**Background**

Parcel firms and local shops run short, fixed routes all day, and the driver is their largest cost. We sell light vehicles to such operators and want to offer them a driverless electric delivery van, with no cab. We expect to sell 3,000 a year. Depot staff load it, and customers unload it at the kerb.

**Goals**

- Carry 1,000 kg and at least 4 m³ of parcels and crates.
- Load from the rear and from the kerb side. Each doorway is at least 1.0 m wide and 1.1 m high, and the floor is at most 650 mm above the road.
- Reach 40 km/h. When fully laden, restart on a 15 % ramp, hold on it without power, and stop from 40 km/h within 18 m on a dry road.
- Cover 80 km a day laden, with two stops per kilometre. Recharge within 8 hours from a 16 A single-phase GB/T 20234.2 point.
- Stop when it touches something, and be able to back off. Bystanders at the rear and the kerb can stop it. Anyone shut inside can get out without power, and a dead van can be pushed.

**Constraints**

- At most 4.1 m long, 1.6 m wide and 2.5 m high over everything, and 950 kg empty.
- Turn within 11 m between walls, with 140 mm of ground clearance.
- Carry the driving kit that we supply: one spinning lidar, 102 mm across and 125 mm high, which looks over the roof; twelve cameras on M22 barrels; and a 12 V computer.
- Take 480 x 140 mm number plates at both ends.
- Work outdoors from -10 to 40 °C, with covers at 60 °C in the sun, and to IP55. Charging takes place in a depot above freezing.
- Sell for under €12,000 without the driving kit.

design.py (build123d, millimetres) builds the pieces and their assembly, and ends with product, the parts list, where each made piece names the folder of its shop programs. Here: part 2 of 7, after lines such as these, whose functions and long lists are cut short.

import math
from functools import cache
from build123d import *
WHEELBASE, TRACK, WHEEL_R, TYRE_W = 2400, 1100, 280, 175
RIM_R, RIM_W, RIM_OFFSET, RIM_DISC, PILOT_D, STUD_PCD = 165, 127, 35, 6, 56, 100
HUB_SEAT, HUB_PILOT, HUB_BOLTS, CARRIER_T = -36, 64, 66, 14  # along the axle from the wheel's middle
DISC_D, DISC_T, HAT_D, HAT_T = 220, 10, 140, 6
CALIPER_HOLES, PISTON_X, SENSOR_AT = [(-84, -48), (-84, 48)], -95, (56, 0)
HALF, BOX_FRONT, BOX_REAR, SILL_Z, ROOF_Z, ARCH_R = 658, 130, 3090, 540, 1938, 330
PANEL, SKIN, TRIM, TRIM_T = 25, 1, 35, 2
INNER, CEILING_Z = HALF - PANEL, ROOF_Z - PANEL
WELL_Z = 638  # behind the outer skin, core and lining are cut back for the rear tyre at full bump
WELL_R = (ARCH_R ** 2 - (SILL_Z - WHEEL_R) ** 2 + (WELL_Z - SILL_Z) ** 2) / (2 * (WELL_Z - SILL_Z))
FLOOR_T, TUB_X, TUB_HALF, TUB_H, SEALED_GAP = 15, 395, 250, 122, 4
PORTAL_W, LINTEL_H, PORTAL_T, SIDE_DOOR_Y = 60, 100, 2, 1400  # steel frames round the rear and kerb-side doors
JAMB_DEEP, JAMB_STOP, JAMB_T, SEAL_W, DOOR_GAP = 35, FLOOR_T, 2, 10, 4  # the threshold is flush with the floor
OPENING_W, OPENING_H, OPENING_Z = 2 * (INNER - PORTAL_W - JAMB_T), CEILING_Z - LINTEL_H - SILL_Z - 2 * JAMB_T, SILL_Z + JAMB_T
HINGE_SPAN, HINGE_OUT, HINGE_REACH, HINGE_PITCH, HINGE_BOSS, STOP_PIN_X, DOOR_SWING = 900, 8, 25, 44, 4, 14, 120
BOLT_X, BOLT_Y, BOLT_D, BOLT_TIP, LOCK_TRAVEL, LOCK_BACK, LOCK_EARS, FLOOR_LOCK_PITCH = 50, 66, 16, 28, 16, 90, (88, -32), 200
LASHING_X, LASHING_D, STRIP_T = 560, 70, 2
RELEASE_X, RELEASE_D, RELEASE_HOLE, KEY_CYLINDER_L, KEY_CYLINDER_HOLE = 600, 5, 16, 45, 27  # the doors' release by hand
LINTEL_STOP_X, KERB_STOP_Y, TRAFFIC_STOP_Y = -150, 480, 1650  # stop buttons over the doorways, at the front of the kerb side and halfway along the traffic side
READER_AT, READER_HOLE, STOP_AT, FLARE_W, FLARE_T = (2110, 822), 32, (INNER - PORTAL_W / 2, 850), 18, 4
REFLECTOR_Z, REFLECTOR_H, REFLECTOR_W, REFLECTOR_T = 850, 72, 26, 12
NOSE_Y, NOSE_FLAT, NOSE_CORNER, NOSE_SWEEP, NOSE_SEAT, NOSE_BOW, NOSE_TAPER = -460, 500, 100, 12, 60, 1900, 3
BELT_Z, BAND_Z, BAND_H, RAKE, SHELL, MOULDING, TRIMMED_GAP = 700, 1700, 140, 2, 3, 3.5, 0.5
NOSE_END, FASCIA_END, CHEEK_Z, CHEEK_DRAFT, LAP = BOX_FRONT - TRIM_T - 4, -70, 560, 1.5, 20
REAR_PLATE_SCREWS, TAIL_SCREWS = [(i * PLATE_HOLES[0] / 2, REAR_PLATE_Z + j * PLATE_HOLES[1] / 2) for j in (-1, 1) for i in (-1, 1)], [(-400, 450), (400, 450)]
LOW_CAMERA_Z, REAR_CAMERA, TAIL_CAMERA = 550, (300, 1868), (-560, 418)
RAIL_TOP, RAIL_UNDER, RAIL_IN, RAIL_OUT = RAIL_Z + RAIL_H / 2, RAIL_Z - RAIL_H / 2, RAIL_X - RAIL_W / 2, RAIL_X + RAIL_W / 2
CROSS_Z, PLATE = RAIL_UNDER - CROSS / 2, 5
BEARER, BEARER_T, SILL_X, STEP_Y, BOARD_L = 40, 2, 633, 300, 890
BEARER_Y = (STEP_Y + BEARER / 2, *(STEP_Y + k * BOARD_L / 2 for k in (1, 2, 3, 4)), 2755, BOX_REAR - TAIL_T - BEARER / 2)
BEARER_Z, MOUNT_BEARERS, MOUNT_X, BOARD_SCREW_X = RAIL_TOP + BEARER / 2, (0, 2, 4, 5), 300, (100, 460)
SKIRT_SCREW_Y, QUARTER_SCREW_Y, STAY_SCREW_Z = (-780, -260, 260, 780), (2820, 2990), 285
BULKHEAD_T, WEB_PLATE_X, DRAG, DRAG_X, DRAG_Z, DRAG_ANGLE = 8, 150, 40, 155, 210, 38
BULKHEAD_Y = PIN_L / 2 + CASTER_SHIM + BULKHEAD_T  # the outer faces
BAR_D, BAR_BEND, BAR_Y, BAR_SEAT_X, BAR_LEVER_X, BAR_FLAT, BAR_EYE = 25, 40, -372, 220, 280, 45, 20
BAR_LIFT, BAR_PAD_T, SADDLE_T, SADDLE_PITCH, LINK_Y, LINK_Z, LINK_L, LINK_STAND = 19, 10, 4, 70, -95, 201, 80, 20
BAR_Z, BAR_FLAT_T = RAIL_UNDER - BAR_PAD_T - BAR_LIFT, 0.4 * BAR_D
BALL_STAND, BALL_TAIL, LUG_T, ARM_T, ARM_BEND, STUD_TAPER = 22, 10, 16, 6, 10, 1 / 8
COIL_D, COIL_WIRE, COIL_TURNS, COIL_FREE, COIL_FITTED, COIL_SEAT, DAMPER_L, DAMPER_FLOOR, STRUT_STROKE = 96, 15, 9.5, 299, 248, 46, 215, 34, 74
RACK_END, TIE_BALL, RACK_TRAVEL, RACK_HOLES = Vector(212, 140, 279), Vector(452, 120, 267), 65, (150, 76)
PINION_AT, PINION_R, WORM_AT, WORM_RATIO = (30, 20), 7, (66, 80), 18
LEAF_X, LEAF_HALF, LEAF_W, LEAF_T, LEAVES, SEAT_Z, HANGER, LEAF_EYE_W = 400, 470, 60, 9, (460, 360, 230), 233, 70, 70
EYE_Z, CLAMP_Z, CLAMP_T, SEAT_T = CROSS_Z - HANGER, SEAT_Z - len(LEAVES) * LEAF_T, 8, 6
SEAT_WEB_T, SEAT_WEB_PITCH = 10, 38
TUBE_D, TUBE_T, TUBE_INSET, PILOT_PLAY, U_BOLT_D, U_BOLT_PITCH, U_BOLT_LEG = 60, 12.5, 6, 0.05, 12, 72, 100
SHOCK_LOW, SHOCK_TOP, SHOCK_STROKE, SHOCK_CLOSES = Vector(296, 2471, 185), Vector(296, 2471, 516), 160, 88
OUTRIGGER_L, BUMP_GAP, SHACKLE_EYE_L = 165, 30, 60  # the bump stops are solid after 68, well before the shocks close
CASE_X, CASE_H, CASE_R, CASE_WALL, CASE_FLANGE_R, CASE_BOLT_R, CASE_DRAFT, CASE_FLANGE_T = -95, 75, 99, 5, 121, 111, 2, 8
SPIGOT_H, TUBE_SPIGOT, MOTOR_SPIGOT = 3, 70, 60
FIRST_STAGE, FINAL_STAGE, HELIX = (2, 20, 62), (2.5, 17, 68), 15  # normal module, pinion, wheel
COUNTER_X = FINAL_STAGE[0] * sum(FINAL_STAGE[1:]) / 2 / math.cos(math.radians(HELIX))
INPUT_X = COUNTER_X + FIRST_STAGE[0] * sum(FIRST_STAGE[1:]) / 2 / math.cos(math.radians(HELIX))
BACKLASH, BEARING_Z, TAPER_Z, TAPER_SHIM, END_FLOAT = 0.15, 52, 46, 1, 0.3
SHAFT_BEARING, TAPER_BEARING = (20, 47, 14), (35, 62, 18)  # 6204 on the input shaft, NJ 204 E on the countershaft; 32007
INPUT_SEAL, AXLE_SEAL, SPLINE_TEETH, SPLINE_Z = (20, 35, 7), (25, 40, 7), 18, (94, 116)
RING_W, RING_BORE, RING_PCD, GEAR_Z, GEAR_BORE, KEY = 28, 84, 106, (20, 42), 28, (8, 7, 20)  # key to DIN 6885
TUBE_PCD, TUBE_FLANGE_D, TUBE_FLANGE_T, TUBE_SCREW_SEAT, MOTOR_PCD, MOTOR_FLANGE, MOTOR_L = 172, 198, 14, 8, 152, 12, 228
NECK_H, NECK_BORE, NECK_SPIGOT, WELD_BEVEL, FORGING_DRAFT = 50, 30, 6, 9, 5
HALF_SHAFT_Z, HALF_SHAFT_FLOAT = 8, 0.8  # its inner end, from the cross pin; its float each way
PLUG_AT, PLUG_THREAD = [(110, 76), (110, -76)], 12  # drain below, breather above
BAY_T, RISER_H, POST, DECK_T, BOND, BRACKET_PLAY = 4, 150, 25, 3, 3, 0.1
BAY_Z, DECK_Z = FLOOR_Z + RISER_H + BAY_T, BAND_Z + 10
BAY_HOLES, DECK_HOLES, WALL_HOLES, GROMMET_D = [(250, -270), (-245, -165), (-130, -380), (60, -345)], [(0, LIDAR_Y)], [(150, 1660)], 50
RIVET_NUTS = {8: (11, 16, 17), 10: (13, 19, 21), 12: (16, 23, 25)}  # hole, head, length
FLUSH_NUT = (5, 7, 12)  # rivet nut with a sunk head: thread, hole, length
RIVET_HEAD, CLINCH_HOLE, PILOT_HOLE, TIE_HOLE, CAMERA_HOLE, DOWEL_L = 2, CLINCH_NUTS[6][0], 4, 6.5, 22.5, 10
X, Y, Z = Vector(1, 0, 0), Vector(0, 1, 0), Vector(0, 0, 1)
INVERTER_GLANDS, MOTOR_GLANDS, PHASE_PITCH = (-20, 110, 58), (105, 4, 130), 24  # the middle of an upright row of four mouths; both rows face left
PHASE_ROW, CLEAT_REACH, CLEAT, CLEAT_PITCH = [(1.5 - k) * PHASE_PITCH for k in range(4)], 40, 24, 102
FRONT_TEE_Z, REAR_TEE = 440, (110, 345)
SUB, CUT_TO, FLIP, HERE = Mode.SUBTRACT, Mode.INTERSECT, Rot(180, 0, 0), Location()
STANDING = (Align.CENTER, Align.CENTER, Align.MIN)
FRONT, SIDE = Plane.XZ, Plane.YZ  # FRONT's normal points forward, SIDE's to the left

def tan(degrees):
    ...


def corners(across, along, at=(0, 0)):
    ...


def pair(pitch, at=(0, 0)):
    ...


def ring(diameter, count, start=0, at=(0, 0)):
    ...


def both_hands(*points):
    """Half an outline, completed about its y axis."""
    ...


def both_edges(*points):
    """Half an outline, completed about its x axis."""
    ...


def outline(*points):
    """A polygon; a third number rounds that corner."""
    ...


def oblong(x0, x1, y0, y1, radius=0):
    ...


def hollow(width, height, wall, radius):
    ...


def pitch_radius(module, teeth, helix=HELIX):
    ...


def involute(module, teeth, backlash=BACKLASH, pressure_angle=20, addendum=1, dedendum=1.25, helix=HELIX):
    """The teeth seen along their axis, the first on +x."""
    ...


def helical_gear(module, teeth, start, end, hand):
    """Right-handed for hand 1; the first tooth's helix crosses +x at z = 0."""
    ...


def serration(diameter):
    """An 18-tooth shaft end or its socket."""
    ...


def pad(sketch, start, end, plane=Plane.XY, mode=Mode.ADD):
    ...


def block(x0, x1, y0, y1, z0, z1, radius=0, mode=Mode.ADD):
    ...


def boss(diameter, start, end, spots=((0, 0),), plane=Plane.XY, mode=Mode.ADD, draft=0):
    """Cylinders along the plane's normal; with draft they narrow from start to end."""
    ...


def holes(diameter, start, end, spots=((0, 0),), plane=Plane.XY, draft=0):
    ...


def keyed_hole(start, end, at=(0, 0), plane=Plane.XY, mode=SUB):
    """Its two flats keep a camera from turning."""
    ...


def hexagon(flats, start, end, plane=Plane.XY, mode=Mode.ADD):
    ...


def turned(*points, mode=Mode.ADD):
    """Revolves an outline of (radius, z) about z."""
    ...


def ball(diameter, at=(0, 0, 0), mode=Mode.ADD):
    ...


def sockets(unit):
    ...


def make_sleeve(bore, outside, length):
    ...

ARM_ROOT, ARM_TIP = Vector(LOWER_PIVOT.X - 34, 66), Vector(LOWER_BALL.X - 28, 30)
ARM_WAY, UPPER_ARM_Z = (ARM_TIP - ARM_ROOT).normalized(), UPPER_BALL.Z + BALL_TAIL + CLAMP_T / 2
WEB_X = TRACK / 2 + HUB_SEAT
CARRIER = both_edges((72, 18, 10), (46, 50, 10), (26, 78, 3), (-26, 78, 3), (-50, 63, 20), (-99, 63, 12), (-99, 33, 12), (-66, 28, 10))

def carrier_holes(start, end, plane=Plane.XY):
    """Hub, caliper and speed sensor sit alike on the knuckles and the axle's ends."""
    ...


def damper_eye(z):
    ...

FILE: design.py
def make_damper_rod(length, closes, seat):
    with BuildPart() as rod:
        boss(16, DAMPER_FLOOR + closes, length - 12)
        if seat:
            top = COIL_SEAT + COIL_FITTED
            boss(COIL_D + 4, top, top + 5)
            boss(COIL_D - 2 * COIL_WIRE - 1, top - 8, top)
            boss(40, DAMPER_L + STRUT_STROKE / 2, top)  # the bump stop lands on the tube before the coils close
        damper_eye(length)
    return rod.part


DRAG_STRUT = Pos(DRAG_X, -BULKHEAD_Y, DRAG_Z) * Rot(90 - DRAG_ANGLE, 0, 0)


def bar_line(beyond=BAR_EYE):
    """The corners of the anti-roll bar's centre line, from so far beyond its left eye."""
    eye, corner = Vector(BAR_LEVER_X, LINK_Y, LINK_Z + LINK_L), Vector(BAR_LEVER_X, BAR_Y, BAR_Z)
    left = [eye + (eye - corner).normalized() * beyond, corner]
    return [*left, *(mirrored(p) for p in reversed(left))]


def make_anti_roll_bar():
    """110 N/mm at each eye: 2.4 kN in the links and 3.4 kN at the bushes with one wheel at full bump and the other hanging. Its ends are forged flat."""
    blend, line = 1.2 * BAR_D, bar_line()
    with BuildPart() as bar:
        with BuildLine() as path:
            FilletPolyline(*bar_line(BAR_EYE - BAR_FLAT - blend), radius=BAR_BEND)
        with BuildSketch(Plane(path.wire() @ 0, X, path.wire() % 0)):
            Circle(BAR_D / 2)
        sweep()
        for tip, corner in (line[:2], line[:1:-1]):
            end = Plane(tip, X, corner - tip)
            flat = oblong(-BAR_FLAT_T / 2, BAR_FLAT_T / 2, -0.98 * BAR_D, 0.98 * BAR_D)
            pad(flat, 0, BAR_FLAT, end)
            with BuildSketch(end.offset(BAR_FLAT)):
                add(flat)
            with BuildSketch(end.offset(BAR_FLAT + blend)):
                Circle(BAR_D / 2)
            loft()
            holes(12.5, -BAR_D, BAR_D, plane=Plane(tip + end.z_dir * BAR_EYE, z_dir=X))
    return bar.part


def make_link_lug():
    """Stands on the lower wishbone's front flange, under the bar's eye."""
    face = ARM_ROOT + Z.cross(ARM_WAY) * (ARM_BEND + ARM_T)
    root = -LINK_Y - face.Y - (BAR_LEVER_X - BAR_FLAT_T / 2 - face.X) * ARM_WAY.Y / ARM_WAY.X
    with BuildPart() as lug:
        pad(outline(*both_edges((root, 17), (-18, 17, 15))), -BAR_FLAT_T / 2, BAR_FLAT_T / 2, SIDE)
        holes(12.5, -BAR_FLAT_T, BAR_FLAT_T, plane=SIDE)
    return lug.part


def make_drop_link():
    """A booted ball socket at each end; the upper one lies along y."""
    balls = [(0, 0), (0, LINK_L)]
    with BuildPart() as link:
        boss(28, -12, 4, balls)
        chamfer(link.edges().filter_by(GeomType.CIRCLE), 2)
        boss(10, -LINK_L, 0, [(0, -4)], FRONT)
        for centre in balls:
            ball(18.1, centre, SUB)
    return link.part


def make_link_stud():
    with BuildPart() as stud:
        ball(18)
        turned((0, 0), (5.5, 0), (5.5, 10), (7, LINK_STAND - 4), (11, LINK_STAND - 3), (11, LINK_STAND), (6, LINK_STAND), (6, LINK_STAND + 24), (5, LINK_STAND + 25), (0, LINK_STAND + 25))
    return stud.part


def make_bar_bush():
    """Its two lips lie beside the saddle."""
    with BuildPart() as bush:
        for out, start, end in ((BAR_LIFT, -19, 19), (BAR_LIFT + SADDLE_T, -19, -16), (BAR_LIFT + SADDLE_T, 16, 19)):
            pad(outline(*both_hands((out, -BAR_LIFT), (out, out, out - 1))), start, end, FRONT)
        holes(BAR_D + 0.1, -19, 19, plane=FRONT)
    return bush.part


def make_bar_saddle():
    foot, out, end = SADDLE_T - BAR_LIFT, BAR_LIFT + SADDLE_T, SADDLE_PITCH / 2 + 11
    with BuildPart() as saddle:
        pad(outline(*both_hands((BAR_LIFT, BAR_LIFT, BAR_LIFT - 1), (BAR_LIFT, -BAR_LIFT, 5), (end, -BAR_LIFT), (end, foot), (out, foot, 2), (out, out, out - 1))), -16, 16, FRONT)
        holes(9, -BAR_LIFT, foot, pair(SADDLE_PITCH))
    return saddle.part


def make_bar_pad():
    end = SADDLE_PITCH / 2 + 12
    with BuildPart() as plate:
        block(-end, end, -26, 26, -BAR_LIFT - BAR_PAD_T, -BAR_LIFT, 5)
        holes(8, -BAR_LIFT - BAR_PAD_T, -BAR_LIFT, pair(SADDLE_PITCH))
    return plate.part


# ---------------------------------------------------------------- powered steering rack

RACK_FOOT = BULKHEAD_Y - RACK_END.Y
TIE_L, BELLOWS = (TIE_BALL - RACK_END).length, (90, 216)


def make_rack_housing():
    with BuildPart() as housing:
        boss(42, -120, 120, plane=SIDE)
        for x, _ in pair(RACK_HOLES[0]):
            pad(outline(*both_edges((RACK_FOOT, 52), (RACK_FOOT + 20, 52, 6), (0, 16))), x - 13, x + 13, SIDE)
        boss(44, -30, 62, [PINION_AT])
        boss(96, 60, 100, [PINION_AT])
        boss(50, 100, 116, [PINION_AT])  # absolute angle sensor
        boss(36, -20, 70, [WORM_AT], SIDE)
        holes(26.1, -120, 120, plane=SIDE)
        holes(2 * PINION_R + 0.1, -24, 108, [PINION_AT])
        holes(80, 70, 90, [PINION_AT])
        holes(16.1, -20, 62, [WORM_AT], SIDE)
        holes(10, -RACK_FOOT - 18, -RACK_FOOT, corners(*RACK_HOLES), FRONT)
    return housing.part


def make_rack_bar():
    with BuildPart() as bar:
        boss(26, -RACK_END.X, RACK_END.X, plane=SIDE)
        block(-55, 115, 12, 14, -13, 13, mode=SUB)  # the toothed flat
        for end in (-1, 1):
            boss(32, end * (RACK_END.X - 26), end * (RACK_END.X + 4), plane=SIDE)
            ball(24.1, (end * RACK_END.X, 0, 0), SUB)
    return bar.part


def make_steering_pinion():
    with BuildPart() as pinion:
        boss(2 * PINION_R, -23.9, 107.9, [PINION_AT])
        boss(75, 71, 89, [PINION_AT])  # worm wheel
    return pinion.part


def make_steering_motor():
    with BuildPart() as motor:
        boss(78, -110, -20, [WORM_AT], SIDE)
        pad(Pos(*WORM_AT) * oblong(-45, 45, -42, 42, 10), -157, -105, SIDE)  # its controller
        holes(44.2, -100, -28, [WORM_AT], SIDE)
        holes(16.1, -28, -20, [WORM_AT], SIDE)
        sockets("Steering motor")
    return motor.part


def make_steering_rotor():
    with BuildPart() as rotor:
        boss(44, -99.9, -28.1, [WORM_AT], SIDE)
        boss(16, -30, 61.9, [WORM_AT], SIDE)
    return rotor.part


def make_tie_rod():
    with BuildPart() as rod:
        ball(24)
        boss(14, 0, TIE_L - 28)
    return rod.part


def make_tie_rod_end():
    with BuildPart() as housing:
        turned((0, -14), (14, -14), (17, -10), (17, 3), (15, 5), (0, 5))
        boss(20, -60, -14, plane=SIDE)
        holes(14, -60, -24, plane=SIDE)
        ball(22.1, mode=SUB)
    return housing.part


def make_bellows():
    with BuildPart() as bellows:
        folds = [(29 if k % 2 else 23, BELLOWS[0] + 16 + 8 * k) for k in range(13)]
        outside = [(22, BELLOWS[0]), (22, BELLOWS[0] + 14), *folds, (17.5, BELLOWS[1] - 10), (17.5, BELLOWS[1])]
        turned(*outside, *((r - 1.5, z) for r, z in reversed(outside)))
    return bellows.part


# ---------------------------------------------------------------- wheel ends; z points outward from the wheel's middle

def make_tyre():
    bead, side, tread = RIM_W / 2, TYRE_W / 2, TYRE_W / 2 - 9
    with BuildPart() as tyre:
        turned(*both_edges((RIM_R, bead), (RIM_R + 18, bead), (RIM_R + 45, side + 2, 30), (WHEEL_R, tread, 22)))
        turned(*both_edges((RIM_R - 1, bead - 12), (RIM_R + 22, bead - 12), (RIM_R + 49, side - 8, 22), (WHEEL_R - 16, tread - 8, 14)), mode=SUB)
        for z in (-42, -14, 14, 42):
            turned((WHEEL_R - 7, z - 3), (WHEEL_R + 1, z - 4), (WHEEL_R + 1, z + 4), (WHEEL_R - 7, z + 3), mode=SUB)
    return tyre.part


def make_rim():
    bead, face = RIM_W / 2, RIM_OFFSET + RIM_DISC
    with BuildPart() as rim:
        turned((RIM_R + 17, -bead), (RIM_R, -bead), (RIM_R, -5), (RIM_R - 16, 5), (RIM_R - 16, 36), (RIM_R, 44), (RIM_R, bead), (RIM_R + 17, bead), (RIM_R + 17, bead + 4),
               (RIM_R - 3, bead + 4, 4), (RIM_R - 3, 46), (RIM_R - 19, 38), (RIM_R - 19, 3), (RIM_R - 3, -7), (RIM_R - 3, -bead - 4, 4), (RIM_R + 17, -bead - 4))
        turned((PILOT_D / 2 + 0.05, RIM_OFFSET), (72, RIM_OFFSET), (90, 58, 12), (RIM_R - 18, 30), (RIM_R - 18, 35), (89, 63, 15), (70, face), (PILOT_D / 2 + 0.05, face))
        holes(13, RIM_OFFSET, face, ring(STUD_PCD, 4))
        holes(30, 25, 65, ring(238, 8, 22.5))
    return rim.part


def make_hub_housing():
    with BuildPart() as housing:
        block(-45, 45, -45, 45, HUB_SEAT, HUB_SEAT + 12, 12)
        boss(HUB_PILOT, HUB_SEAT - 5, HUB_SEAT)
        boss(72, HUB_SEAT, 14)
        holes(40.1, HUB_SEAT - 5, 14)
        holes(56.1, HUB_SEAT + 6, 8)  # two rows of balls
        holes(10, HUB_SEAT, HUB_SEAT + 12, corners(HUB_BOLTS, HUB_BOLTS))
    return housing.part


def make_hub_flange():
    seat = RIM_OFFSET - HAT_T
    with BuildPart() as hub:
        turned((0, HUB_SEAT - 4), (20, HUB_SEAT - 4), (20, HUB_SEAT + 6.1), (28, HUB_SEAT + 6.1), (28, 7.9), (20, 7.9), (20, seat - 10), (62, seat - 10), (62, seat),
               (PILOT_D / 2, seat), (PILOT_D / 2, 58, 8), (0, 58))
        boss(12, seat, 60, ring(STUD_PCD, 4))
        pad(serration(25.1), HUB_SEAT - 4, 0, mode=SUB)
    return hub.part


DISC_PROFILE = [(PILOT_D / 2 + 0.1, RIM_OFFSET), (HAT_D / 2, RIM_OFFSET), (HAT_D / 2 + 1, DISC_T / 2), (DISC_D / 2, DISC_T / 2), (DISC_D / 2, -DISC_T / 2),
                (HAT_D / 2 - 5, -DISC_T / 2), (HAT_D / 2 - 6.5, RIM_OFFSET - HAT_T), (PILOT_D / 2 + 0.1, RIM_OFFSET - HAT_T)]


def make_brake_disc():
    with BuildPart() as disc:
        turned(*DISC_PROFILE)
        holes(12.5, RIM_OFFSET - HAT_T, RIM_OFFSET, ring(STUD_PCD, 4))
    return disc.part


CALIPER_PORT = (PISTON_X, 0, HUB_SEAT - 28)


def make_caliper(piston):
    with BuildPart() as caliper:
        pad(outline(*both_edges((-76, 36, 6), (-122, 48, 10), (-134, 16, 30))), HUB_SEAT, 22)
        pad(outline(*both_edges((-72, 61, 10), (-98, 61, 10))), HUB_SEAT, HUB_SEAT + 14)
        boss(piston + 8, CALIPER_PORT[2], HUB_SEAT, [(PISTON_X, 0)])
        holes(DISC_D + 5, -DISC_T / 2 - 0.3, DISC_T / 2 + 0.3)  # between the pads
        block(-140, -118, -14, 14, -14, 12, mode=SUB)
        holes(10, HUB_SEAT, HUB_SEAT + 14, CALIPER_HOLES)
    return caliper.part


def make_speed_sensor():
    with BuildPart() as sensor:
        boss(10, HUB_SEAT - CARRIER_T - (RIM_OFFSET - HAT_T - 11), 0)
        hexagon(19, 0, 8)
        block(-9, 9, -9, 9, 8, 28)
        sockets("Speed sensor")
    return sensor.part


def make_brake_tee():
    """Three M10 x 1 ports."""
    with BuildPart() as tee:
        pad(outline(*both_hands((9, -9, 4), (9, 12), (22, 12), (22, 28), (8, 28), (8, 40))), 0, 16)
        holes(6.6, 0, 16)
    return tee.part


# ---------------------------------------------------------------- reducer, differential and motor

CASE_BOLTS = [*ring(2 * CASE_BOLT_R, 6, 120)[:3], *ring(2 * CASE_BOLT_R, 6, -60, (INPUT_X, 0))[:3], *corners(INPUT_X / 2, 2 * CASE_BOLT_R, (INPUT_X / 2, 0))]
CASE_DOWELS = [(INPUT_X / 2, -CASE_BOLT_R), (INPUT_X / 2, CASE_BOLT_R)]
TUBE_BOLTS = [spot for spot in ring(TUBE_PCD, 8) if abs(spot[1]) > 1]  # in the case's wall, so that the axle's bending passes the bearing seats by
MOTOR_BOLTS = ring(MOTOR_PCD, 4, 45, (INPUT_X, 0))
SEAT_FIT, CAGE_RELIEF = 0.02, 6
SEATS = [  # x, bore, mouth, depth
    (0, TAPER_BEARING[1] - SEAT_FIT, TAPER_Z, TAPER_BEARING[2] + TAPER_SHIM),  # N7; a shim chosen for each case sets the preload
    (COUNTER_X, SHAFT_BEARING[1] - SEAT_FIT, BEARING_Z, SHAFT_BEARING[2]),  # N7; the shaft floats on its rollers
    (INPUT_X, SHAFT_BEARING[1] + SEAT_FIT, BEARING_Z, SHAFT_BEARING[2] + END_FLOAT / 2)]  # G7; the outer rings slide
CASE_FLOOR, PLUG_BOSS_Z, CASE_THREAD, CASE_DRILL = CASE_H - CASE_WALL, CASE_H - PLUG_THREAD - 1, 20, 23


def case_outline(radius, z):
    with BuildSketch() as sketch:
        SlotCenterToCenter(INPUT_X, 2 * radius)
    return Pos(INPUT_X / 2, 0, z) * sketch.sketch


def case_outside(stock=0):
    with BuildPart() as body:
        loft([case_outline(CASE_R, 0), case_outline(CASE_R - CASE_H * tan(CASE_DRAFT), CASE_H)])
        fillet(body.edges().group_by(Axis.Z)[-1], 3)
        loft([case_outline(CASE_FLANGE_R + stock * tan(CASE_DRAFT), -stock), case_outline(CASE_FLANGE_R - CASE_FLANGE_T * tan(CASE_DRAFT), CASE_FLANGE_T)])
        for x, angle in [(0, a) for a in (90, 150, 210, 270)] + [(INPUT_X, a) for a in (90, 30, -30, -90)]:  # ribs under the flange
            place = Pos(x, 0) * Rot(0, 0, angle)
            loft([place * Pos(0, 0, CASE_FLANGE_T - 1) * oblong(CASE_R - 5, CASE_FLANGE_R - 3, -3, 3), place * Pos(0, 0, 55) * oblong(CASE_R - 5, CASE_R + 1, -1.6, 1.6)])
        boss(TUBE_SPIGOT, CASE_H, CASE_H + SPIGOT_H)
        boss(MOTOR_SPIGOT, CASE_H, CASE_H + SPIGOT_H, [(INPUT_X, 0)])
        for d, spots in ((7.9, TUBE_BOLTS), (6.2, MOTOR_BOLTS)):  # cored for the tap drills
            holes(d, CASE_H, CASE_H - CASE_DRILL + 0.5, spots, draft=CASE_DRAFT)
    return body.part


def case_room(stock=0):
    with BuildPart() as room:
        inside = CASE_R - CASE_WALL
        loft([case_outline(inside + 5 * tan(CASE_DRAFT), -5), case_outline(inside - CASE_FLOOR * tan(CASE_DRAFT), CASE_FLOOR)])
        for turn in range(0, 360, 45):  # ribs lead the bearings' loads into the walls
            loft([Rot(0, 0, turn) * Pos(0, 0, z) * oblong(28, 131, -half, half) for z, half in ((CASE_FLOOR, 3), (BEARING_Z + 1, 2.4))], mode=SUB)
        holes(22, CASE_FLOOR, PLUG_BOSS_Z, PLUG_AT, draft=CASE_DRAFT)  # bosses for the oil plugs, cored blind
        boss(9.9, PLUG_BOSS_Z, CASE_FLOOR, PLUG_AT, draft=CASE_DRAFT)
        for x, bore, mouth, depth in SEATS:
            holes(round(bore) + 9, CASE_FLOOR, mouth, [(x, 0)], draft=CASE_DRAFT)
            boss(bore - 2 * stock, mouth, mouth + depth - stock, [(x, 0)], draft=CASE_DRAFT * bool(stock))
            boss(round(bore) - CAGE_RELIEF, mouth + depth - 1, CASE_FLOOR + SPIGOT_H * (x != COUNTER_X), [(x, 0)], draft=CASE_DRAFT)
        holes(20, CASE_FLOOR, CASE_H - CASE_DRILL - 5, TUBE_BOLTS, draft=CASE_DRAFT)
        holes(15, CASE_FLOOR, CASE_H - CASE_DRILL - 5, MOTOR_BOLTS, draft=CASE_DRAFT)
    return room.part


def case_half():
    """Both halves are machined from one die casting; anaerobic flange sealant seals their joint."""
    add(case_outside())
    add(case_room(), mode=SUB)
    holes(6, 0, CASE_FLANGE_T, CASE_DOWELS)
    holes(8.5, 0, CASE_FLANGE_T, CASE_BOLTS)
    seal_seat(0, AXLE_SEAL)
    holes(10, CASE_H - CASE_THREAD, CASE_H, TUBE_BOLTS)
    holes(8.5, CASE_H - CASE_DRILL, CASE_H, TUBE_BOLTS)


def seal_seat(x, seal):
    holes(seal[1], CASE_FLOOR, CASE_H + SPIGOT_H, [(x, 0)])


def make_motor_side_case():
    with BuildPart() as case:
        case_half()
        seal_seat(INPUT_X, INPUT_SEAL)
        holes(8, CASE_H - CASE_THREAD, CASE_H, MOTOR_BOLTS)
        holes(6.8, CASE_H - CASE_DRILL, CASE_H, MOTOR_BOLTS)
    return case.part


def make_far_side_case():
    with BuildPart() as case:
        case_half()
        holes(12, PLUG_BOSS_Z, CASE_H, [(x, -y) for x, y in PLUG_AT])
    return case.part


def make_oil_plug(breather):
    with BuildPart() as plug:
        boss(12, -PLUG_THREAD, 0)
        boss(19, 0, 2)
        hexagon(13, 2, 9)
        if breather:
            boss(11, 9, 15)
    return plug.part


def tip_radius(module, teeth):
    return pitch_radius(module, teeth) + module


JOURNAL, GEAR_SEAT, SHAFT_END = SHAFT_BEARING[0] / 2 + 0.005, GEAR_BORE / 2 + 0.025, BEARING_Z + SHAFT_BEARING[2]
INPUT_TEETH_Z, COUNTER_TEETH_Z = (GEAR_Z[0] - 2, GEAR_Z[1] + 2), (-RING_W / 2 - 2, RING_W / 2 + 2)
INPUT_TIP, COUNTER_TIP = tip_radius(*FIRST_STAGE[:2]), tip_radius(*FINAL_STAGE[:2])
SHAFT_START = [(JOURNAL - 1, -SHAFT_END), (JOURNAL, 1 - SHAFT_END), (JOURNAL, -BEARING_Z), (13, -BEARING_Z)]
SPLINE_MODULE, SPLINE_SHIFT, SPLINE_PLAY = 1, 0.8, 0.05  # the motor's spline: JIS D 2001, 20 x 18 x 1
SPLINE_TIP, SPLINE_THICKER = SPLINE_MODULE * (SPLINE_TEETH / 2 + 0.9), 2 * SPLINE_SHIFT * SPLINE_MODULE * tan(20)
INPUT_PROFILE = [*SHAFT_START, (13, INPUT_TEETH_Z[0]), (INPUT_TIP, INPUT_TEETH_Z[0]), (INPUT_TIP, INPUT_TEETH_Z[1]), (13, INPUT_TEETH_Z[1]), (13, BEARING_Z), (JOURNAL, BEARING_Z),
                 (JOURNAL, 80), (SPLINE_TIP, 82), (SPLINE_TIP, SPLINE_Z[1])]
INPUT_NECK = (17, 82, SPLINE_Z[0])  # run-out for the hob
COUNTER_PROFILE = [*SHAFT_START, (13, COUNTER_TEETH_Z[0]), (COUNTER_TIP, COUNTER_TEETH_Z[0]), (COUNTER_TIP, COUNTER_TEETH_Z[1]), (17, COUNTER_TEETH_Z[1]), (17, GEAR_Z[0]),
                   (GEAR_SEAT, GEAR_Z[0]), (GEAR_SEAT, GEAR_Z[1] + 2), (13, GEAR_Z[1] + 4), (13, BEARING_Z), (JOURNAL, BEARING_Z), (JOURNAL, SHAFT_END - 1), (JOURNAL - 1, SHAFT_END)]
KEY_FLOOR, KEYWAY_TO, KEY_Z = GEAR_BORE / 2 - 4, GEAR_BORE / 2 + 3.3, sum(GEAR_Z) / 2 + 1


def cut_teeth(module, teeth, start, end, hand):
    holes(2 * tip_radius(module, teeth) + 2, start, end)
    helical_gear(module, teeth, start, end, hand)


def key_outline(play=0):
    with BuildSketch() as sketch:
        with Locations((0, KEY_Z)):
            SlotOverall(KEY[2] - play, KEY[0] - play, rotation=90)
    return sketch.sketch


def make_input_shaft():
    with BuildPart() as shaft:
        turned((0, -SHAFT_END), *INPUT_PROFILE, (0, SPLINE_Z[1]))
        holes(2 * JOURNAL, INPUT_NECK[1], SPLINE_Z[1])
        boss(*INPUT_NECK)
        pad(involute(SPLINE_MODULE, SPLINE_TEETH, SPLINE_PLAY - SPLINE_THICKER, addendum=0.9, dedendum=1.25 - SPLINE_SHIFT, helix=0), *SPLINE_Z)
        cut_teeth(*FIRST_STAGE[:2], *INPUT_TEETH_Z, hand=1)
    return shaft.part


def make_countershaft():
    with BuildPart() as shaft:
        turned((0, -SHAFT_END), *COUNTER_PROFILE, (0, SHAFT_END))
        cut_teeth(*FINAL_STAGE[:2], *COUNTER_TEETH_Z, hand=-1)  # the same hand as its gear, so that their thrusts oppose
        pad(key_outline(), KEY_FLOOR, GEAR_BORE, SIDE, SUB)
    return shaft.part


def make_key():
    with BuildPart() as key:
        pad(key_outline(0.02), KEY_FLOOR, KEY_FLOOR + KEY[1], SIDE)
    return key.part


def make_counter_gear():
    with BuildPart() as gear:
        helical_gear(FIRST_STAGE[0], FIRST_STAGE[2], *GEAR_Z, hand=-1)
        holes(GEAR_BORE, *GEAR_Z)
        block(0, KEYWAY_TO, -KEY[0] / 2, KEY[0] / 2, *GEAR_Z, mode=SUB)
    return gear.part


def make_ring_gear():
    with BuildPart() as gear:
        helical_gear(FINAL_STAGE[0], FINAL_STAGE[2], -RING_W / 2, RING_W / 2, hand=1)
        holes(RING_BORE, -RING_W, RING_W)
        holes(10, -RING_W, RING_W, ring(RING_PCD, 6))
    return gear.part


SPIDER_Z, SIDE_GEAR_BACK = -9, 24.9


def make_differential_carrier():
    journal, end, barrel = TAPER_BEARING[0] / 2 + 0.01, TAPER_Z + TAPER_BEARING[2] - 1, RING_BORE / 2 - 0.02
    with BuildPart() as carrier:
        turned((13, -end), (journal, -end), (journal, -TAPER_Z), (21, -TAPER_Z), (21, SPIDER_Z - 31), (40, SPIDER_Z - 31, 5), (40, -RING_W / 2 - 10), (65, -RING_W / 2 - 10), (65, -RING_W / 2),
               (barrel, -RING_W / 2), (barrel, SPIDER_Z + 31, 5), (21, SPIDER_Z + 31), (21, TAPER_Z), (journal, TAPER_Z), (journal, end), (13, end))
        holes(68, SPIDER_Z - 25, SPIDER_Z + 25)
        holes(10.5, -RING_W, 0, ring(RING_PCD, 6))
        boss(12, -36, 36, [(0, SPIDER_Z)], SIDE)
        for side in (-1, 1):  # bevel pinions on the cross pin
            boss(38, side * 28, side * 16, [(0, SPIDER_Z)], SIDE, draft=35)
    return carrier.part


def make_side_gear():
    with BuildPart() as gear:
        turned((0, 11), (15.5, 11), (28, 19.8), (28, SIDE_GEAR_BACK), (0, SIDE_GEAR_BACK))
        pad(serration(25.1), 0, 25, mode=SUB)
    return gear.part


def make_half_shaft(length):
    with BuildPart() as shaft:
        pad(serration(24.9), 0, length)
        boss(AXLE_SEAL[0], SIDE_GEAR_BACK + HALF_SHAFT_FLOAT - HALF_SHAFT_Z, length - 42)
    return shaft.part


MOTOR_CLEAT = Plane(Vector(MOTOR_GLANDS) + (-CLEAT / 2, 0, CLEAT_REACH), Z, X)
INVERTER_CLEAT = Plane(Vector(INVERTER_GLANDS) + (CLEAT_REACH, -CLEAT / 2, 0), -X, Y)
CLEAT_BOLTS, CLEAT_THREAD = both_edges((0, CLEAT_PITCH / 2)), 13


def cleat_pad(plane, height):
    pad(oblong(-CLEAT / 2, CLEAT / 2, -CLEAT_PITCH / 2 - 6, CLEAT_PITCH / 2 + 6, 3), -height, 0, plane)
    holes(5, -CLEAT_THREAD, 0, CLEAT_BOLTS, plane)


def make_cable_cleat():
    """A split block that grips the earth and the three phases ahead of their glands; x runs along them."""
    with BuildPart() as cleat:
        block(-CLEAT / 2, CLEAT / 2, -CLEAT_PITCH / 2 - 7, CLEAT_PITCH / 2 + 7, 0, CLEAT, 3)
        holes(7.3, -CLEAT, CLEAT, [(PHASE_ROW[0], CLEAT / 2)], SIDE)
        holes(10.1, -CLEAT, CLEAT, [(up, CLEAT / 2) for up in PHASE_ROW[1:]], SIDE)
        holes(5.5, 0, CLEAT, CLEAT_BOLTS)
    return cleat.part


def make_motor_stator():
    with BuildPart() as stator:
        boss(138, 0, MOTOR_L - 28)
        boss(84, 0, MOTOR_L)  # the resolver's cover
        pad(oblong(-72, 72, -72, 72, 16), 0, MOTOR_FLANGE)
        with Locations((0, 0, 24)), PolarLocations(74, 20):
            Box(14, 4, MOTOR_L - 64, align=STANDING)  # cooling fins
        x, y, z = MOTOR_GLANDS
        block(66, x + 16, y - 54, y + 54, 55, z - 15, 5)  # sealed terminal box
        block(x, x + 49, -16, 16, 55, 90, 5)
        boss(22, z - 15, z, [(x, y - up) for up in PHASE_ROW])  # cable glands
        cleat_pad(MOTOR_CLEAT, 27)
        holes(MOTOR_SPIGOT + 0.1, 0, SPIGOT_H + 1)
        holes(30.1, 0, MOTOR_L - 10)
        holes(92, 44, MOTOR_L - 40)
        holes(9, 0, MOTOR_FLANGE, ring(MOTOR_PCD, 4, 45))
        sockets("Motor stator")
    return stator.part


def make_motor_rotor():
    with BuildPart() as rotor:
        boss(30, SPLINE_Z[0] - CASE_H, MOTOR_L - 10.1)
        boss(90, 44.1, MOTOR_L - 40.1)
        pad(involute(SPLINE_MODULE, SPLINE_TEETH, -SPLINE_PLAY - SPLINE_THICKER, addendum=1.15, dedendum=0, helix=0), 0, SPLINE_Z[1] - CASE_H + 2, mode=SUB)
    return rotor.part


# ---------------------------------------------------------------- axle housing and rear springs

def tube_length(side):
    return WEB_X - side * CASE_X - CASE_H - NECK_H - TUBE_INSET


def make_long_axle_tube():
    return make_sleeve(TUBE_D - 2 * TUBE_T, TUBE_D, tube_length(1))


def make_short_axle_tube():
    return make_sleeve(TUBE_D - 2 * TUBE_T, TUBE_D, tube_length(-1))


def flange_outside(stock=0):
    """The faces that stay as forged, from the rim to the weld."""
    rim, slope = TUBE_FLANGE_D / 2, tan(FORGING_DRAFT)
    return [(rim + stock * slope, -stock), (rim - TUBE_FLANGE_T * slope, TUBE_FLANGE_T, 2), (TUBE_D / 2 + 8, TUBE_FLANGE_T, 12), (TUBE_D / 2, NECK_H - WELD_BEVEL)]


SPIGOT_R = TUBE_D / 2 - TUBE_T - 0.15
NECK_END = [(SPIGOT_R - 1, NECK_H + NECK_SPIGOT), (SPIGOT_R, NECK_H + NECK_SPIGOT - 1), (SPIGOT_R, NECK_H), (SPIGOT_R + 2, NECK_H)]


def make_tube_flange():
    """A forged neck leads the axle's bending into the flange. The tube is butt welded to it over a spigot, at 39 MPa laden. Faced and bored after welding, in line with the axle end."""
    with BuildPart() as flange:
        turned((NECK_BORE / 2, 0), *flange_outside(), *reversed(NECK_END), (NECK_BORE / 2, NECK_H + NECK_SPIGOT))
        holes(TUBE_SPIGOT + PILOT_PLAY, 0, SPIGOT_H + 1)
        holes(11, 0, TUBE_FLANGE_T, TUBE_BOLTS)
        holes(18, TUBE_SCREW_SEAT, TUBE_FLANGE_T, TUBE_BOLTS)
    return flange.part


def axle_end_blank(stock=0):
    with BuildPart() as blank:
        pad(outline(*(p for p in CARRIER if abs(p[1]) < 70)), HUB_SEAT - CARRIER_T, HUB_SEAT + stock)
        holes(TUBE_D + 0.2, HUB_SEAT - CARRIER_T, HUB_SEAT + stock)
    return blank.part


def make_axle_end():
    with BuildPart() as flange:
        add(axle_end_blank())
        holes(HUB_PILOT + PILOT_PLAY, HUB_SEAT - TUBE_INSET, HUB_SEAT)
        carrier_holes(HUB_SEAT - CARRIER_T, HUB_SEAT)
    return flange.part


def make_spring_seat():
    with BuildPart() as seat:
        block(-LEAF_W / 2, LEAF_W / 2, -50, 50, 0, SEAT_T, 5)
        holes(12.5, 0, SEAT_T)
    return seat.part


def make_seat_web():
    """Two stand square on each seat, within the leaf's width, and cradle the tube: the U-bolts' force passes straight through them."""
    rise = WHEEL_R - SEAT_Z
    with BuildPart() as web:
        pad(outline(*both_hands((43, SEAT_T), (35, rise - 12, 3))), -SEAT_WEB_T / 2, SEAT_WEB_T / 2, SIDE)
        holes(TUBE_D + 0.2, -SEAT_WEB_T, SEAT_WEB_T, [(0, rise)], SIDE)
    return web.part


def make_shock_lug():
    """A pair straddles the shock's eye, waisted to let its tube lean; z runs from the eye to the axle tube."""
    reach = math.dist((SHOCK_LOW.Y, SHOCK_LOW.Z), (WHEELBASE, WHEEL_R))
    with BuildPart() as lug:
        pad(outline(*both_hands((18, -20, 17), (20, reach / 2, 30), (40, reach - 4, 4))), -PLATE / 2, PLATE / 2, SIDE)
        holes(12.5, -PLATE, PLATE, plane=SIDE)
        holes(TUBE_D + 0.2, -PLATE, PLATE, [(0, reach)], SIDE)
    return lug.part


def make_tee_tab():
    with BuildPart() as tab:
        pad(oblong(-14, 14, WHEEL_R - REAR_TEE[1] - 12, 30, 4), -PLATE / 2, PLATE / 2, FRONT)
        holes(6.6, -PLATE, PLATE, plane=FRONT)
    return tab.part


def leaf(k):
    """Side view of the k-th leaf: flat on the seat, then an arc that all leaves share."""
    flat, rise = 60, EYE_Z - SEAT_Z - 13
    radius = ((LEAF_HALF - flat) ** 2 + rise ** 2) / (2 * rise)
    sweep = math.degrees(math.asin((LEAVES[k] - flat) / radius))
    with BuildSketch() as sketch:
        with BuildLine():
            top, under = (JernArc((flat, -n * LEAF_T), (1, 0), radius + n * LEAF_T, sweep) for n in (0, k + 1))
            Polyline(top @ 0, (0, 0), (0, -(k + 1) * LEAF_T), under @ 0)
            Line(top @ 1, under @ 1)
        make_face()
        mirror(about=Plane.YZ)
    return sketch.sketch


def make_leaf_spring():
    eyes = pair(2 * LEAF_HALF, (0, EYE_Z - SEAT_Z))
    with BuildPart() as spring:
        for k in range(len(LEAVES)):
            pad(leaf(k), -LEAF_W / 2, LEAF_W / 2, SIDE)
        boss(46, -LEAF_W / 2, LEAF_W / 2, eyes, SIDE)
        boss(26, 0.1 - LEAF_EYE_W / 2, LEAF_EYE_W / 2 - 0.1, eyes, SIDE)  # the bolts clamp steel sleeves, round which the rubber twists; drawn with end play
        holes(12.1, -LEAF_EYE_W, LEAF_EYE_W, eyes, SIDE)
        boss(12, CLAMP_Z - SEAT_Z - 6, 4)  # centre bolt
    return spring.part


def make_shackle_plate():
    with BuildPart() as plate:
        with BuildSketch(Plane.XY.offset(-PLATE / 2)), Locations((0, HANGER / 2)):
            SlotCenterToCenter(HANGER, 38, rotation=90)
        extrude(amount=PLATE)
        holes(12.5, -PLATE, PLATE, [(0, 0), (0, HANGER)])
    return plate.part


U_BOLT_R, U_BOLT_THREAD = (TUBE_D + U_BOLT_D) / 2, 35


def make_u_bolt():
    with BuildPart() as bolt:
        with BuildSketch(), Locations((0, U_BOLT_R)):
            Circle(U_BOLT_D / 2)
        revolve(axis=Axis.X, revolution_arc=180)
        boss(U_BOLT_D, -U_BOLT_LEG, 0, [(0, -U_BOLT_R), (0, U_BOLT_R)])
    return bolt.part


def make_clamp_plate():
    with BuildPart() as plate:
        block(-56, 56, -55, 55, -CLAMP_T, 0, 16)
        holes(13, -CLAMP_T, 0, [(0, 0), *corners(U_BOLT_PITCH, 2 * U_BOLT_R)])
    return plate.part


def make_bump_stop():
    with BuildPart() as stop:
        height = RAIL_UNDER - RIVET_HEAD - WHEEL_R - TUBE_D / 2 - BUMP_GAP
        turned((0, 0), (25, 0), (19, height, 8), (0, height))
        boss(8, -16, 0)
    return stop.part


# ---------------------------------------------------------------- box subframe and floor

BEARER_L, SHORT_BEARER_L = 2 * SILL_X - BEARER, 2 * TUB_X - 20
SILL_SPANS = [(BEARER_Y[0] - BEARER / 2, BEARER_Y[4] + BEARER / 2), (BEARER_Y[5] - BEARER / 2, BEARER_Y[6] + BEARER / 4)]


def make_bearer():
    with BuildPart() as bearer:
        pad(hollow(BEARER, BEARER, BEARER_T, 2 * BEARER_T), -BEARER_L / 2, BEARER_L / 2, SIDE)
        holes(RIVET_NUTS[12][0], -BEARER, 0, pair(2 * MOUNT_X))
        holes(RIVET_NUTS[10][0], 0, BEARER, pair(2 * LASHING_X))
        holes(PILOT_HOLE, 0, BEARER, [spot for x in BOARD_SCREW_X for spot in pair(2 * x)])
        holes(FLUSH_NUT[1], -BEARER, 0, [(x, z - BEARER_Z) for x, z in REAR_PLATE_SCREWS[2:]], FRONT)
    return bearer.part


def make_short_bearer():
    with BuildPart() as bearer:
        pad(hollow(BEARER, BEARER, BEARER_T, 2 * BEARER_T), -SHORT_BEARER_L / 2, SHORT_BEARER_L / 2, SIDE)
    return bearer.part


def sill(span, screws):
    with BuildPart() as tube:
        pad(hollow(BEARER, BEARER, BEARER_T, 2 * BEARER_T), -span[1], -span[0], FRONT)
        holes(PILOT_HOLE, 0, BEARER, [(y, 0) for y in screws], SIDE)
    return tube.part


def make_side_sill():
    return sill(SILL_SPANS[0], [WHEELBASE / 2 + y for y in SKIRT_SCREW_Y])


def make_rear_sill():
    return sill(SILL_SPANS[1], QUARTER_SCREW_Y)


def make_skirt_stay():
    with BuildPart() as stay:
        pad(hollow(POST, POST, BEARER_T, 2 * BEARER_T), STAY_SCREW_Z - 20, RAIL_TOP)
        holes(PILOT_HOLE, 0, POST, [(0, STAY_SCREW_Z)], SIDE)
    return stay.part

def make_riser():
    with BuildPart() as riser:
        pad(hollow(POST, RISER_H, 2, 0), -INNER, INNER, SIDE)
    return riser.part


BOARD_X = SEALED_GAP / 2
FLOOR_BOARD = [(BOARD_X, -BOARD_L / 2), (INNER, -BOARD_L / 2), (INNER, BOARD_L / 2), (BOARD_X, BOARD_L / 2)]
REAR_BOARD = [(x, y - BEARER_Y[5], *r) for x, y, *r in (
    (BOARD_X, BEARER_Y[4]), (INNER, BEARER_Y[4]), (INNER, WHEELBASE - TUB_HALF), (TUB_X, WHEELBASE - TUB_HALF, 12), (TUB_X, WHEELBASE + TUB_HALF, 12),
    (INNER, WHEELBASE + TUB_HALF), (INNER, BOX_REAR - JAMB_DEEP), (BOARD_X, BOX_REAR - JAMB_DEEP))]
BOLT_GUIDE = 24


def board(points, lock=None, release=None):
    """The lock is the place of a floor lock's middle, with x along its bolts; the release is where its cable comes down."""
    with BuildPart() as plywood:
        pad(outline(*points), -FLOOR_T / 2, FLOOR_T / 2)
        holes(5.5, -FLOOR_T, FLOOR_T, [(x, 0) for x in BOARD_SCREW_X])
        holes(LASHING_D + 1, -FLOOR_T, FLOOR_T, [(LASHING_X, 0)])
        if lock:
            holes(5.5, -FLOOR_T, FLOOR_T, pair(FLOOR_LOCK_PITCH), Plane(lock))
            holes(BOLT_GUIDE + 0.5, -FLOOR_T, FLOOR_T, pair(2 * BOLT_X), Plane(lock))
        if release:
            holes(RELEASE_HOLE, -FLOOR_T, FLOOR_T, [release])
    return plywood.part


def notched_board(bearer, toward):
    """Cut back along the side door's threshold, which runs out at that end."""
    edge, start, end = HALF - JAMB_DEEP, SIDE_DOOR_Y - BEARER_Y[bearer] - toward * (OPENING_W / 2 + 10), toward * BOARD_L / 2
    return [(BOARD_X, -end), (INNER, -end), (INNER, start), (edge, start, 6), (edge, end), (BOARD_X, end)][::toward]


def make_threshold_board():
    return board(notched_board(1, 1), release=(HALF - BOLT_Y, SIDE_DOOR_Y - RELEASE_X - BEARER_Y[1]))


def make_lock_board():
    return board(notched_board(3, -1), Pos(HALF - BOLT_Y, SIDE_DOOR_Y - BEARER_Y[3]) * Rot(0, 0, 90))


def make_floor_board():
    return board(FLOOR_BOARD)


def make_rear_floor_board():
    y = BOX_REAR - BOLT_Y - BEARER_Y[5]
    return board(REAR_BOARD, Pos(0, y), (RELEASE_X, y))


def make_floor_seam():
    """Sealant fills the gap between the floor's halves and covers their edges."""
    with BuildPart() as bead:
        block(-BOARD_X, BOARD_X, STEP_Y, BOX_REAR - JAMB_DEEP, 0, FLOOR_T)
    return bead.part


def make_lashing_ring():
    """A cup sunk in the floor and bolted to a bearer; its ring lies folded in it."""
    r, floor = LASHING_D / 2, FLOOR_T - RIVET_HEAD
    with BuildPart() as cup:
        turned((5.5, 0), (r, 0, 4), (r, floor), (r + 6, floor), (r + 4, floor + 1.5), (r - 3, floor + 1.5), (r - 3, 3), (5.5, 3))
        turned((20, 3.5), (28, 3.5), (28, 9.5), (26, 11.5), (22, 11.5), (20, 9.5))
        block(-12, 12, 16, 29, 3, floor, 2)
    return cup.part


TUB_FLANGE, TUB_R = 22, (TUB_HALF ** 2 + TUB_H ** 2) / (2 * TUB_H)


def tub_body(inset, past=0):
    """A drum over the tyre on a flat flange; z = 0 is the floor."""
    radius, end = TUB_R, INNER - SEALED_GAP + past
    with BuildPart() as body:
        section = outline((TUB_X + inset - 30, 0), (TUB_X + inset + 4, radius - inset, 15 - inset), (end, radius - inset), (end, 0))
        revolve(Pos(0, 0, TUB_H - radius) * section, Axis((0, 0, TUB_H - radius), X), 180)
        split(bisect_by=Plane.XY.offset(-past))
        block(TUB_X - TUB_FLANGE - past, end, -TUB_HALF - TUB_FLANGE - past, TUB_HALF + TUB_FLANGE + past, -past, SHELL - inset)
    return body.part


def make_wheel_tub():
    with BuildPart() as tub:
        add(tub_body(0))
        add(tub_body(SHELL, 20), mode=SUB)
    return tub.part


def make_tub_seam():
    """Sealant fills the gap between a tub and the wall, and laps over the tub's edge."""
    lap, axis = INNER - SEALED_GAP - 8, [(0, TUB_H - TUB_R)]
    with BuildPart() as bead:
        boss(2 * (TUB_R + 5), lap, INNER, axis, SIDE)
        block(lap, INNER, -TUB_HALF - TUB_FLANGE - 5, TUB_HALF + TUB_FLANGE + 5, 0, SHELL + 5)
        holes(2 * (TUB_R - SHELL), lap, INNER, axis, SIDE)
        split(bisect_by=Plane.XY)
        add(tub_body(0), mode=SUB)
    return bead.part


# ---------------------------------------------------------------- sandwich walls: two aluminium skins bonded to a rigid foam core

PORTAL_Y, ARCH_FOOT, ROOF_BOARDS = (SIDE_DOOR_Y - INNER, SIDE_DOOR_Y + INNER), 205, 4
ROOF_BOARD = (BOX_REAR - BOX_FRONT) / ROOF_BOARDS
WALL_FACES = {  # sides in (y, z), the front in (x, z), the roof in (x, y)
    "Left": (BOX_FRONT, BOX_REAR, SILL_Z, CEILING_Z), "Right front": (BOX_FRONT, PORTAL_Y[0], SILL_Z, CEILING_Z), "Right": (PORTAL_Y[1], BOX_REAR, SILL_Z, CEILING_Z),
    "Front": (-INNER, INNER, BAY_Z, CEILING_Z), "Roof": (-HALF, HALF, BOX_FRONT, BOX_REAR)}
CORES = {  # sawn boards, butted
    "Front arch core": (BOX_FRONT, ARCH_FOOT, 585, CEILING_Z),
    "Left front core": (ARCH_FOOT, WHEELBASE / 2, SILL_Z, CEILING_Z), "Left core": (WHEELBASE / 2, WHEELBASE - ARCH_FOOT, SILL_Z, CEILING_Z),
    "Right front core": (ARCH_FOOT, PORTAL_Y[0], SILL_Z, CEILING_Z), "Right core": (PORTAL_Y[1], WHEELBASE - ARCH_FOOT, SILL_Z, CEILING_Z),
    "Rear arch core": (WHEELBASE - ARCH_FOOT, WHEELBASE + ARCH_FOOT, WELL_Z, CEILING_Z), "Quarter core": (WHEELBASE + ARCH_FOOT, BOX_REAR, SILL_Z, CEILING_Z),
    "Front core": WALL_FACES["Front"], "Roof core": (-HALF, HALF, BOX_FRONT, BOX_FRONT + ROOF_BOARD)}


def wall_holes(wall):
    if wall == "Front":
        holes(GROMMET_D, 0, PANEL, WALL_HOLES)
    if wall in ("Left", "Right"):
        holes(READER_HOLE, 0, PANEL, [READER_AT])
    if wall == "Right front":
        holes(CAMERA_HOLE, 0, PANEL, [(KERB_STOP_Y, STOP_AT[1])])
    if wall == "Left":
        holes(CAMERA_HOLE, 0, PANEL, [(TRAFFIC_STOP_Y, STOP_AT[1])])


def make_skin(wall):
    with BuildPart() as skin:
        block(*WALL_FACES[wall], 0, SKIN)
        wall_holes(wall)
        if wall not in ("Front", "Roof"):
            holes(2 * ARCH_R, 0, SKIN, [(0, WHEEL_R), (WHEELBASE, WHEEL_R)])
    return skin.part


def make_lining(wall):
    """The inner skin beside a rear wheel."""
    with BuildPart() as lining:
        add(make_skin(wall))
        holes(2 * WELL_R, 0, SKIN, [(WHEELBASE, WELL_Z - WELL_R)])
    return lining.part


def make_core(name):
    with BuildPart() as core:
        block(*CORES[name], SKIN, PANEL - SKIN)
        wall_holes(name.removesuffix(" core"))
    return core.part


def make_arch_flare(front, side=1):
    """A rubber angle that caps the arch's cut edge; the front one runs on over the cheek."""
    with BuildPart() as flare:
        block(INNER if front else HALF - SKIN, HALF, BOX_FRONT if front else -ARCH_R, ARCH_R, SILL_Z, BELT_Z)
        wheel_arch(mode=CUT_TO)
        block(HALF, HALF + FLARE_T, BOX_FRONT - TRIM_T if front else -ARCH_R, ARCH_R, SILL_Z, BELT_Z)
        if front:
            block(HALF, HALF + TRIM_T, BOX_FRONT - TRIM_T, BOX_FRONT + TRIM, POST_Z, BELT_Z, mode=SUB)
            pad((nose_plan(NOSE_Y, -FLARE_T) - nose_plan(NOSE_Y)) & oblong(0, 2 * HALF, FASCIA_END + 1, BOX_FRONT - TRIM_T), SILL_Z, BELT_Z)
        boss(2 * (ARCH_R + FLARE_W), 0, 2 * HALF, [(0, WHEEL_R)], SIDE, CUT_TO)
        holes(2 * (ARCH_R - TRIM_T), 0, 2 * HALF, [(0, WHEEL_R)], SIDE)
        if side < 0:
            mirror(about=SIDE, mode=Mode.REPLACE)
    return flare.part


def make_well_strip():
    """Rubber closes the wall over a rear tyre, from the lining to the outer skin."""
    axis = [(0, WELL_Z - WELL_R)]
    with BuildPart() as strip:
        boss(2 * WELL_R, INNER, HALF - SKIN, axis, SIDE)
        holes(2 * (WELL_R - TRIM_T), INNER, HALF, axis, SIDE)
        split(bisect_by=Plane.XY.offset(SILL_Z))
    return strip.part


def make_side_reflector():
    with BuildPart() as reflector:
        block(-REFLECTOR_H / 2, REFLECTOR_H / 2, -REFLECTOR_W / 2, REFLECTOR_W / 2, 0, REFLECTOR_T, 10)
        fillet(reflector.edges().group_by(Axis.Z)[-1], 4)
    return reflector.part


POST_Z = 600  # the front corner trims begin over the wheel arches
TRIMS = {"Roof side trim": BOX_REAR - BOX_FRONT + 2 * TRIM_T, "Roof end trim": 2 * (HALF + TRIM_T - TRIM), "Front post trim": ROOF_Z + TRIM_T - TRIM - POST_Z, "Rear post trim": ROOF_Z + TRIM_T - TRIM - SILL_Z}


def angle(width, height, wall):
    return outline((0, 0), (width, 0), (width, wall), (wall, wall), (wall, height), (0, height))


def make_trim(name):
    with BuildPart() as trim:
        pad(angle(TRIM, TRIM, TRIM_T), -TRIMS[name] / 2, TRIMS[name] / 2)
    return trim.part


# ---------------------------------------------------------------- doors; in an opening x runs along the wall, y inward, z up from the threshold

def make_door_post(button=False):
    """Welded to the subframe. The hinges' bolts are reached through its inner wall."""
    spots = [(HINGE_REACH - DOOR_GAP / 2 - JAMB_T - PORTAL_W / 2, z) for z in HINGE_BOLT_Z]
    with BuildPart() as post:
        pad(hollow(PORTAL_W, PANEL, PORTAL_T, 2 * PORTAL_T), -OPENING_H / 2 - JAMB_T, OPENING_H / 2 + JAMB_T)
        holes(6.6, 0, PANEL, spots, FRONT)
        holes(18, -PANEL, 0, spots, FRONT)
        if button:
            holes(CAMERA_HOLE, -PANEL, PANEL, [(0, OPENING_Z + OPENING_H / 2 - STOP_AT[1])], FRONT)
    return post.part


HINGE_BOLT_Z = [(j * HINGE_SPAN + k * HINGE_PITCH) / 2 for j in (-1, 1) for k in (-1, 1)]
LINTEL_Z, LOCK_SCREWS = CEILING_Z - LINTEL_H / 2, both_hands(LOCK_EARS)


def make_lintel(cameras=False):
    with BuildPart() as lintel:
        pad(hollow(PANEL, LINTEL_H, PORTAL_T, 2 * PORTAL_T), -INNER, INNER, SIDE)
        holes(RIVET_NUTS[8][0], -PANEL, 0, [(x, -z - JAMB_T - LINTEL_H / 2) for x, z in LOCK_SCREWS], FRONT)
        holes(KEY_CYLINDER_HOLE, -PANEL, PANEL, [(0, -LOCK_EARS[1] - JAMB_T - LINTEL_H / 2)], FRONT)
        holes(CAMERA_HOLE, -PANEL, PANEL, [(LINTEL_STOP_X, 0)], FRONT)  # stop button
        if cameras:
            holes(CAMERA_HOLE, -PANEL, PANEL, pair(2 * REAR_CAMERA[0], (0, REAR_CAMERA[1] - LINTEL_Z)), FRONT)
    return lintel.part


def make_camera_key_plate():
    with BuildPart() as plate:
        block(-25, 25, -25, 25, 0, PORTAL_T, 4)
        keyed_hole(0, PORTAL_T)
    return plate.part


def make_jamb(clear):
    """Lines the opening and stops the door; mitred at both ends."""
    half = clear / 2 + JAMB_T
    with BuildPart() as jamb:
        pad(angle(JAMB_STOP, JAMB_DEEP, JAMB_T), -half, half)
        pad(outline(*both_edges((0, half), (JAMB_STOP, half - JAMB_STOP))), -JAMB_DEEP, 0, FRONT, CUT_TO)
    return jamb.part


# EPDM sponge: the gap that it fills, and its length
SEAL_GAP, SEAL_BITE, SEAL_FREE = JAMB_DEEP - JAMB_T - PANEL, 0.6, 1.5
SEAL_T, EDGE_SEAL_T, GASKET_T = SEAL_GAP + SEAL_BITE, DOOR_GAP + SEAL_BITE, 5.5
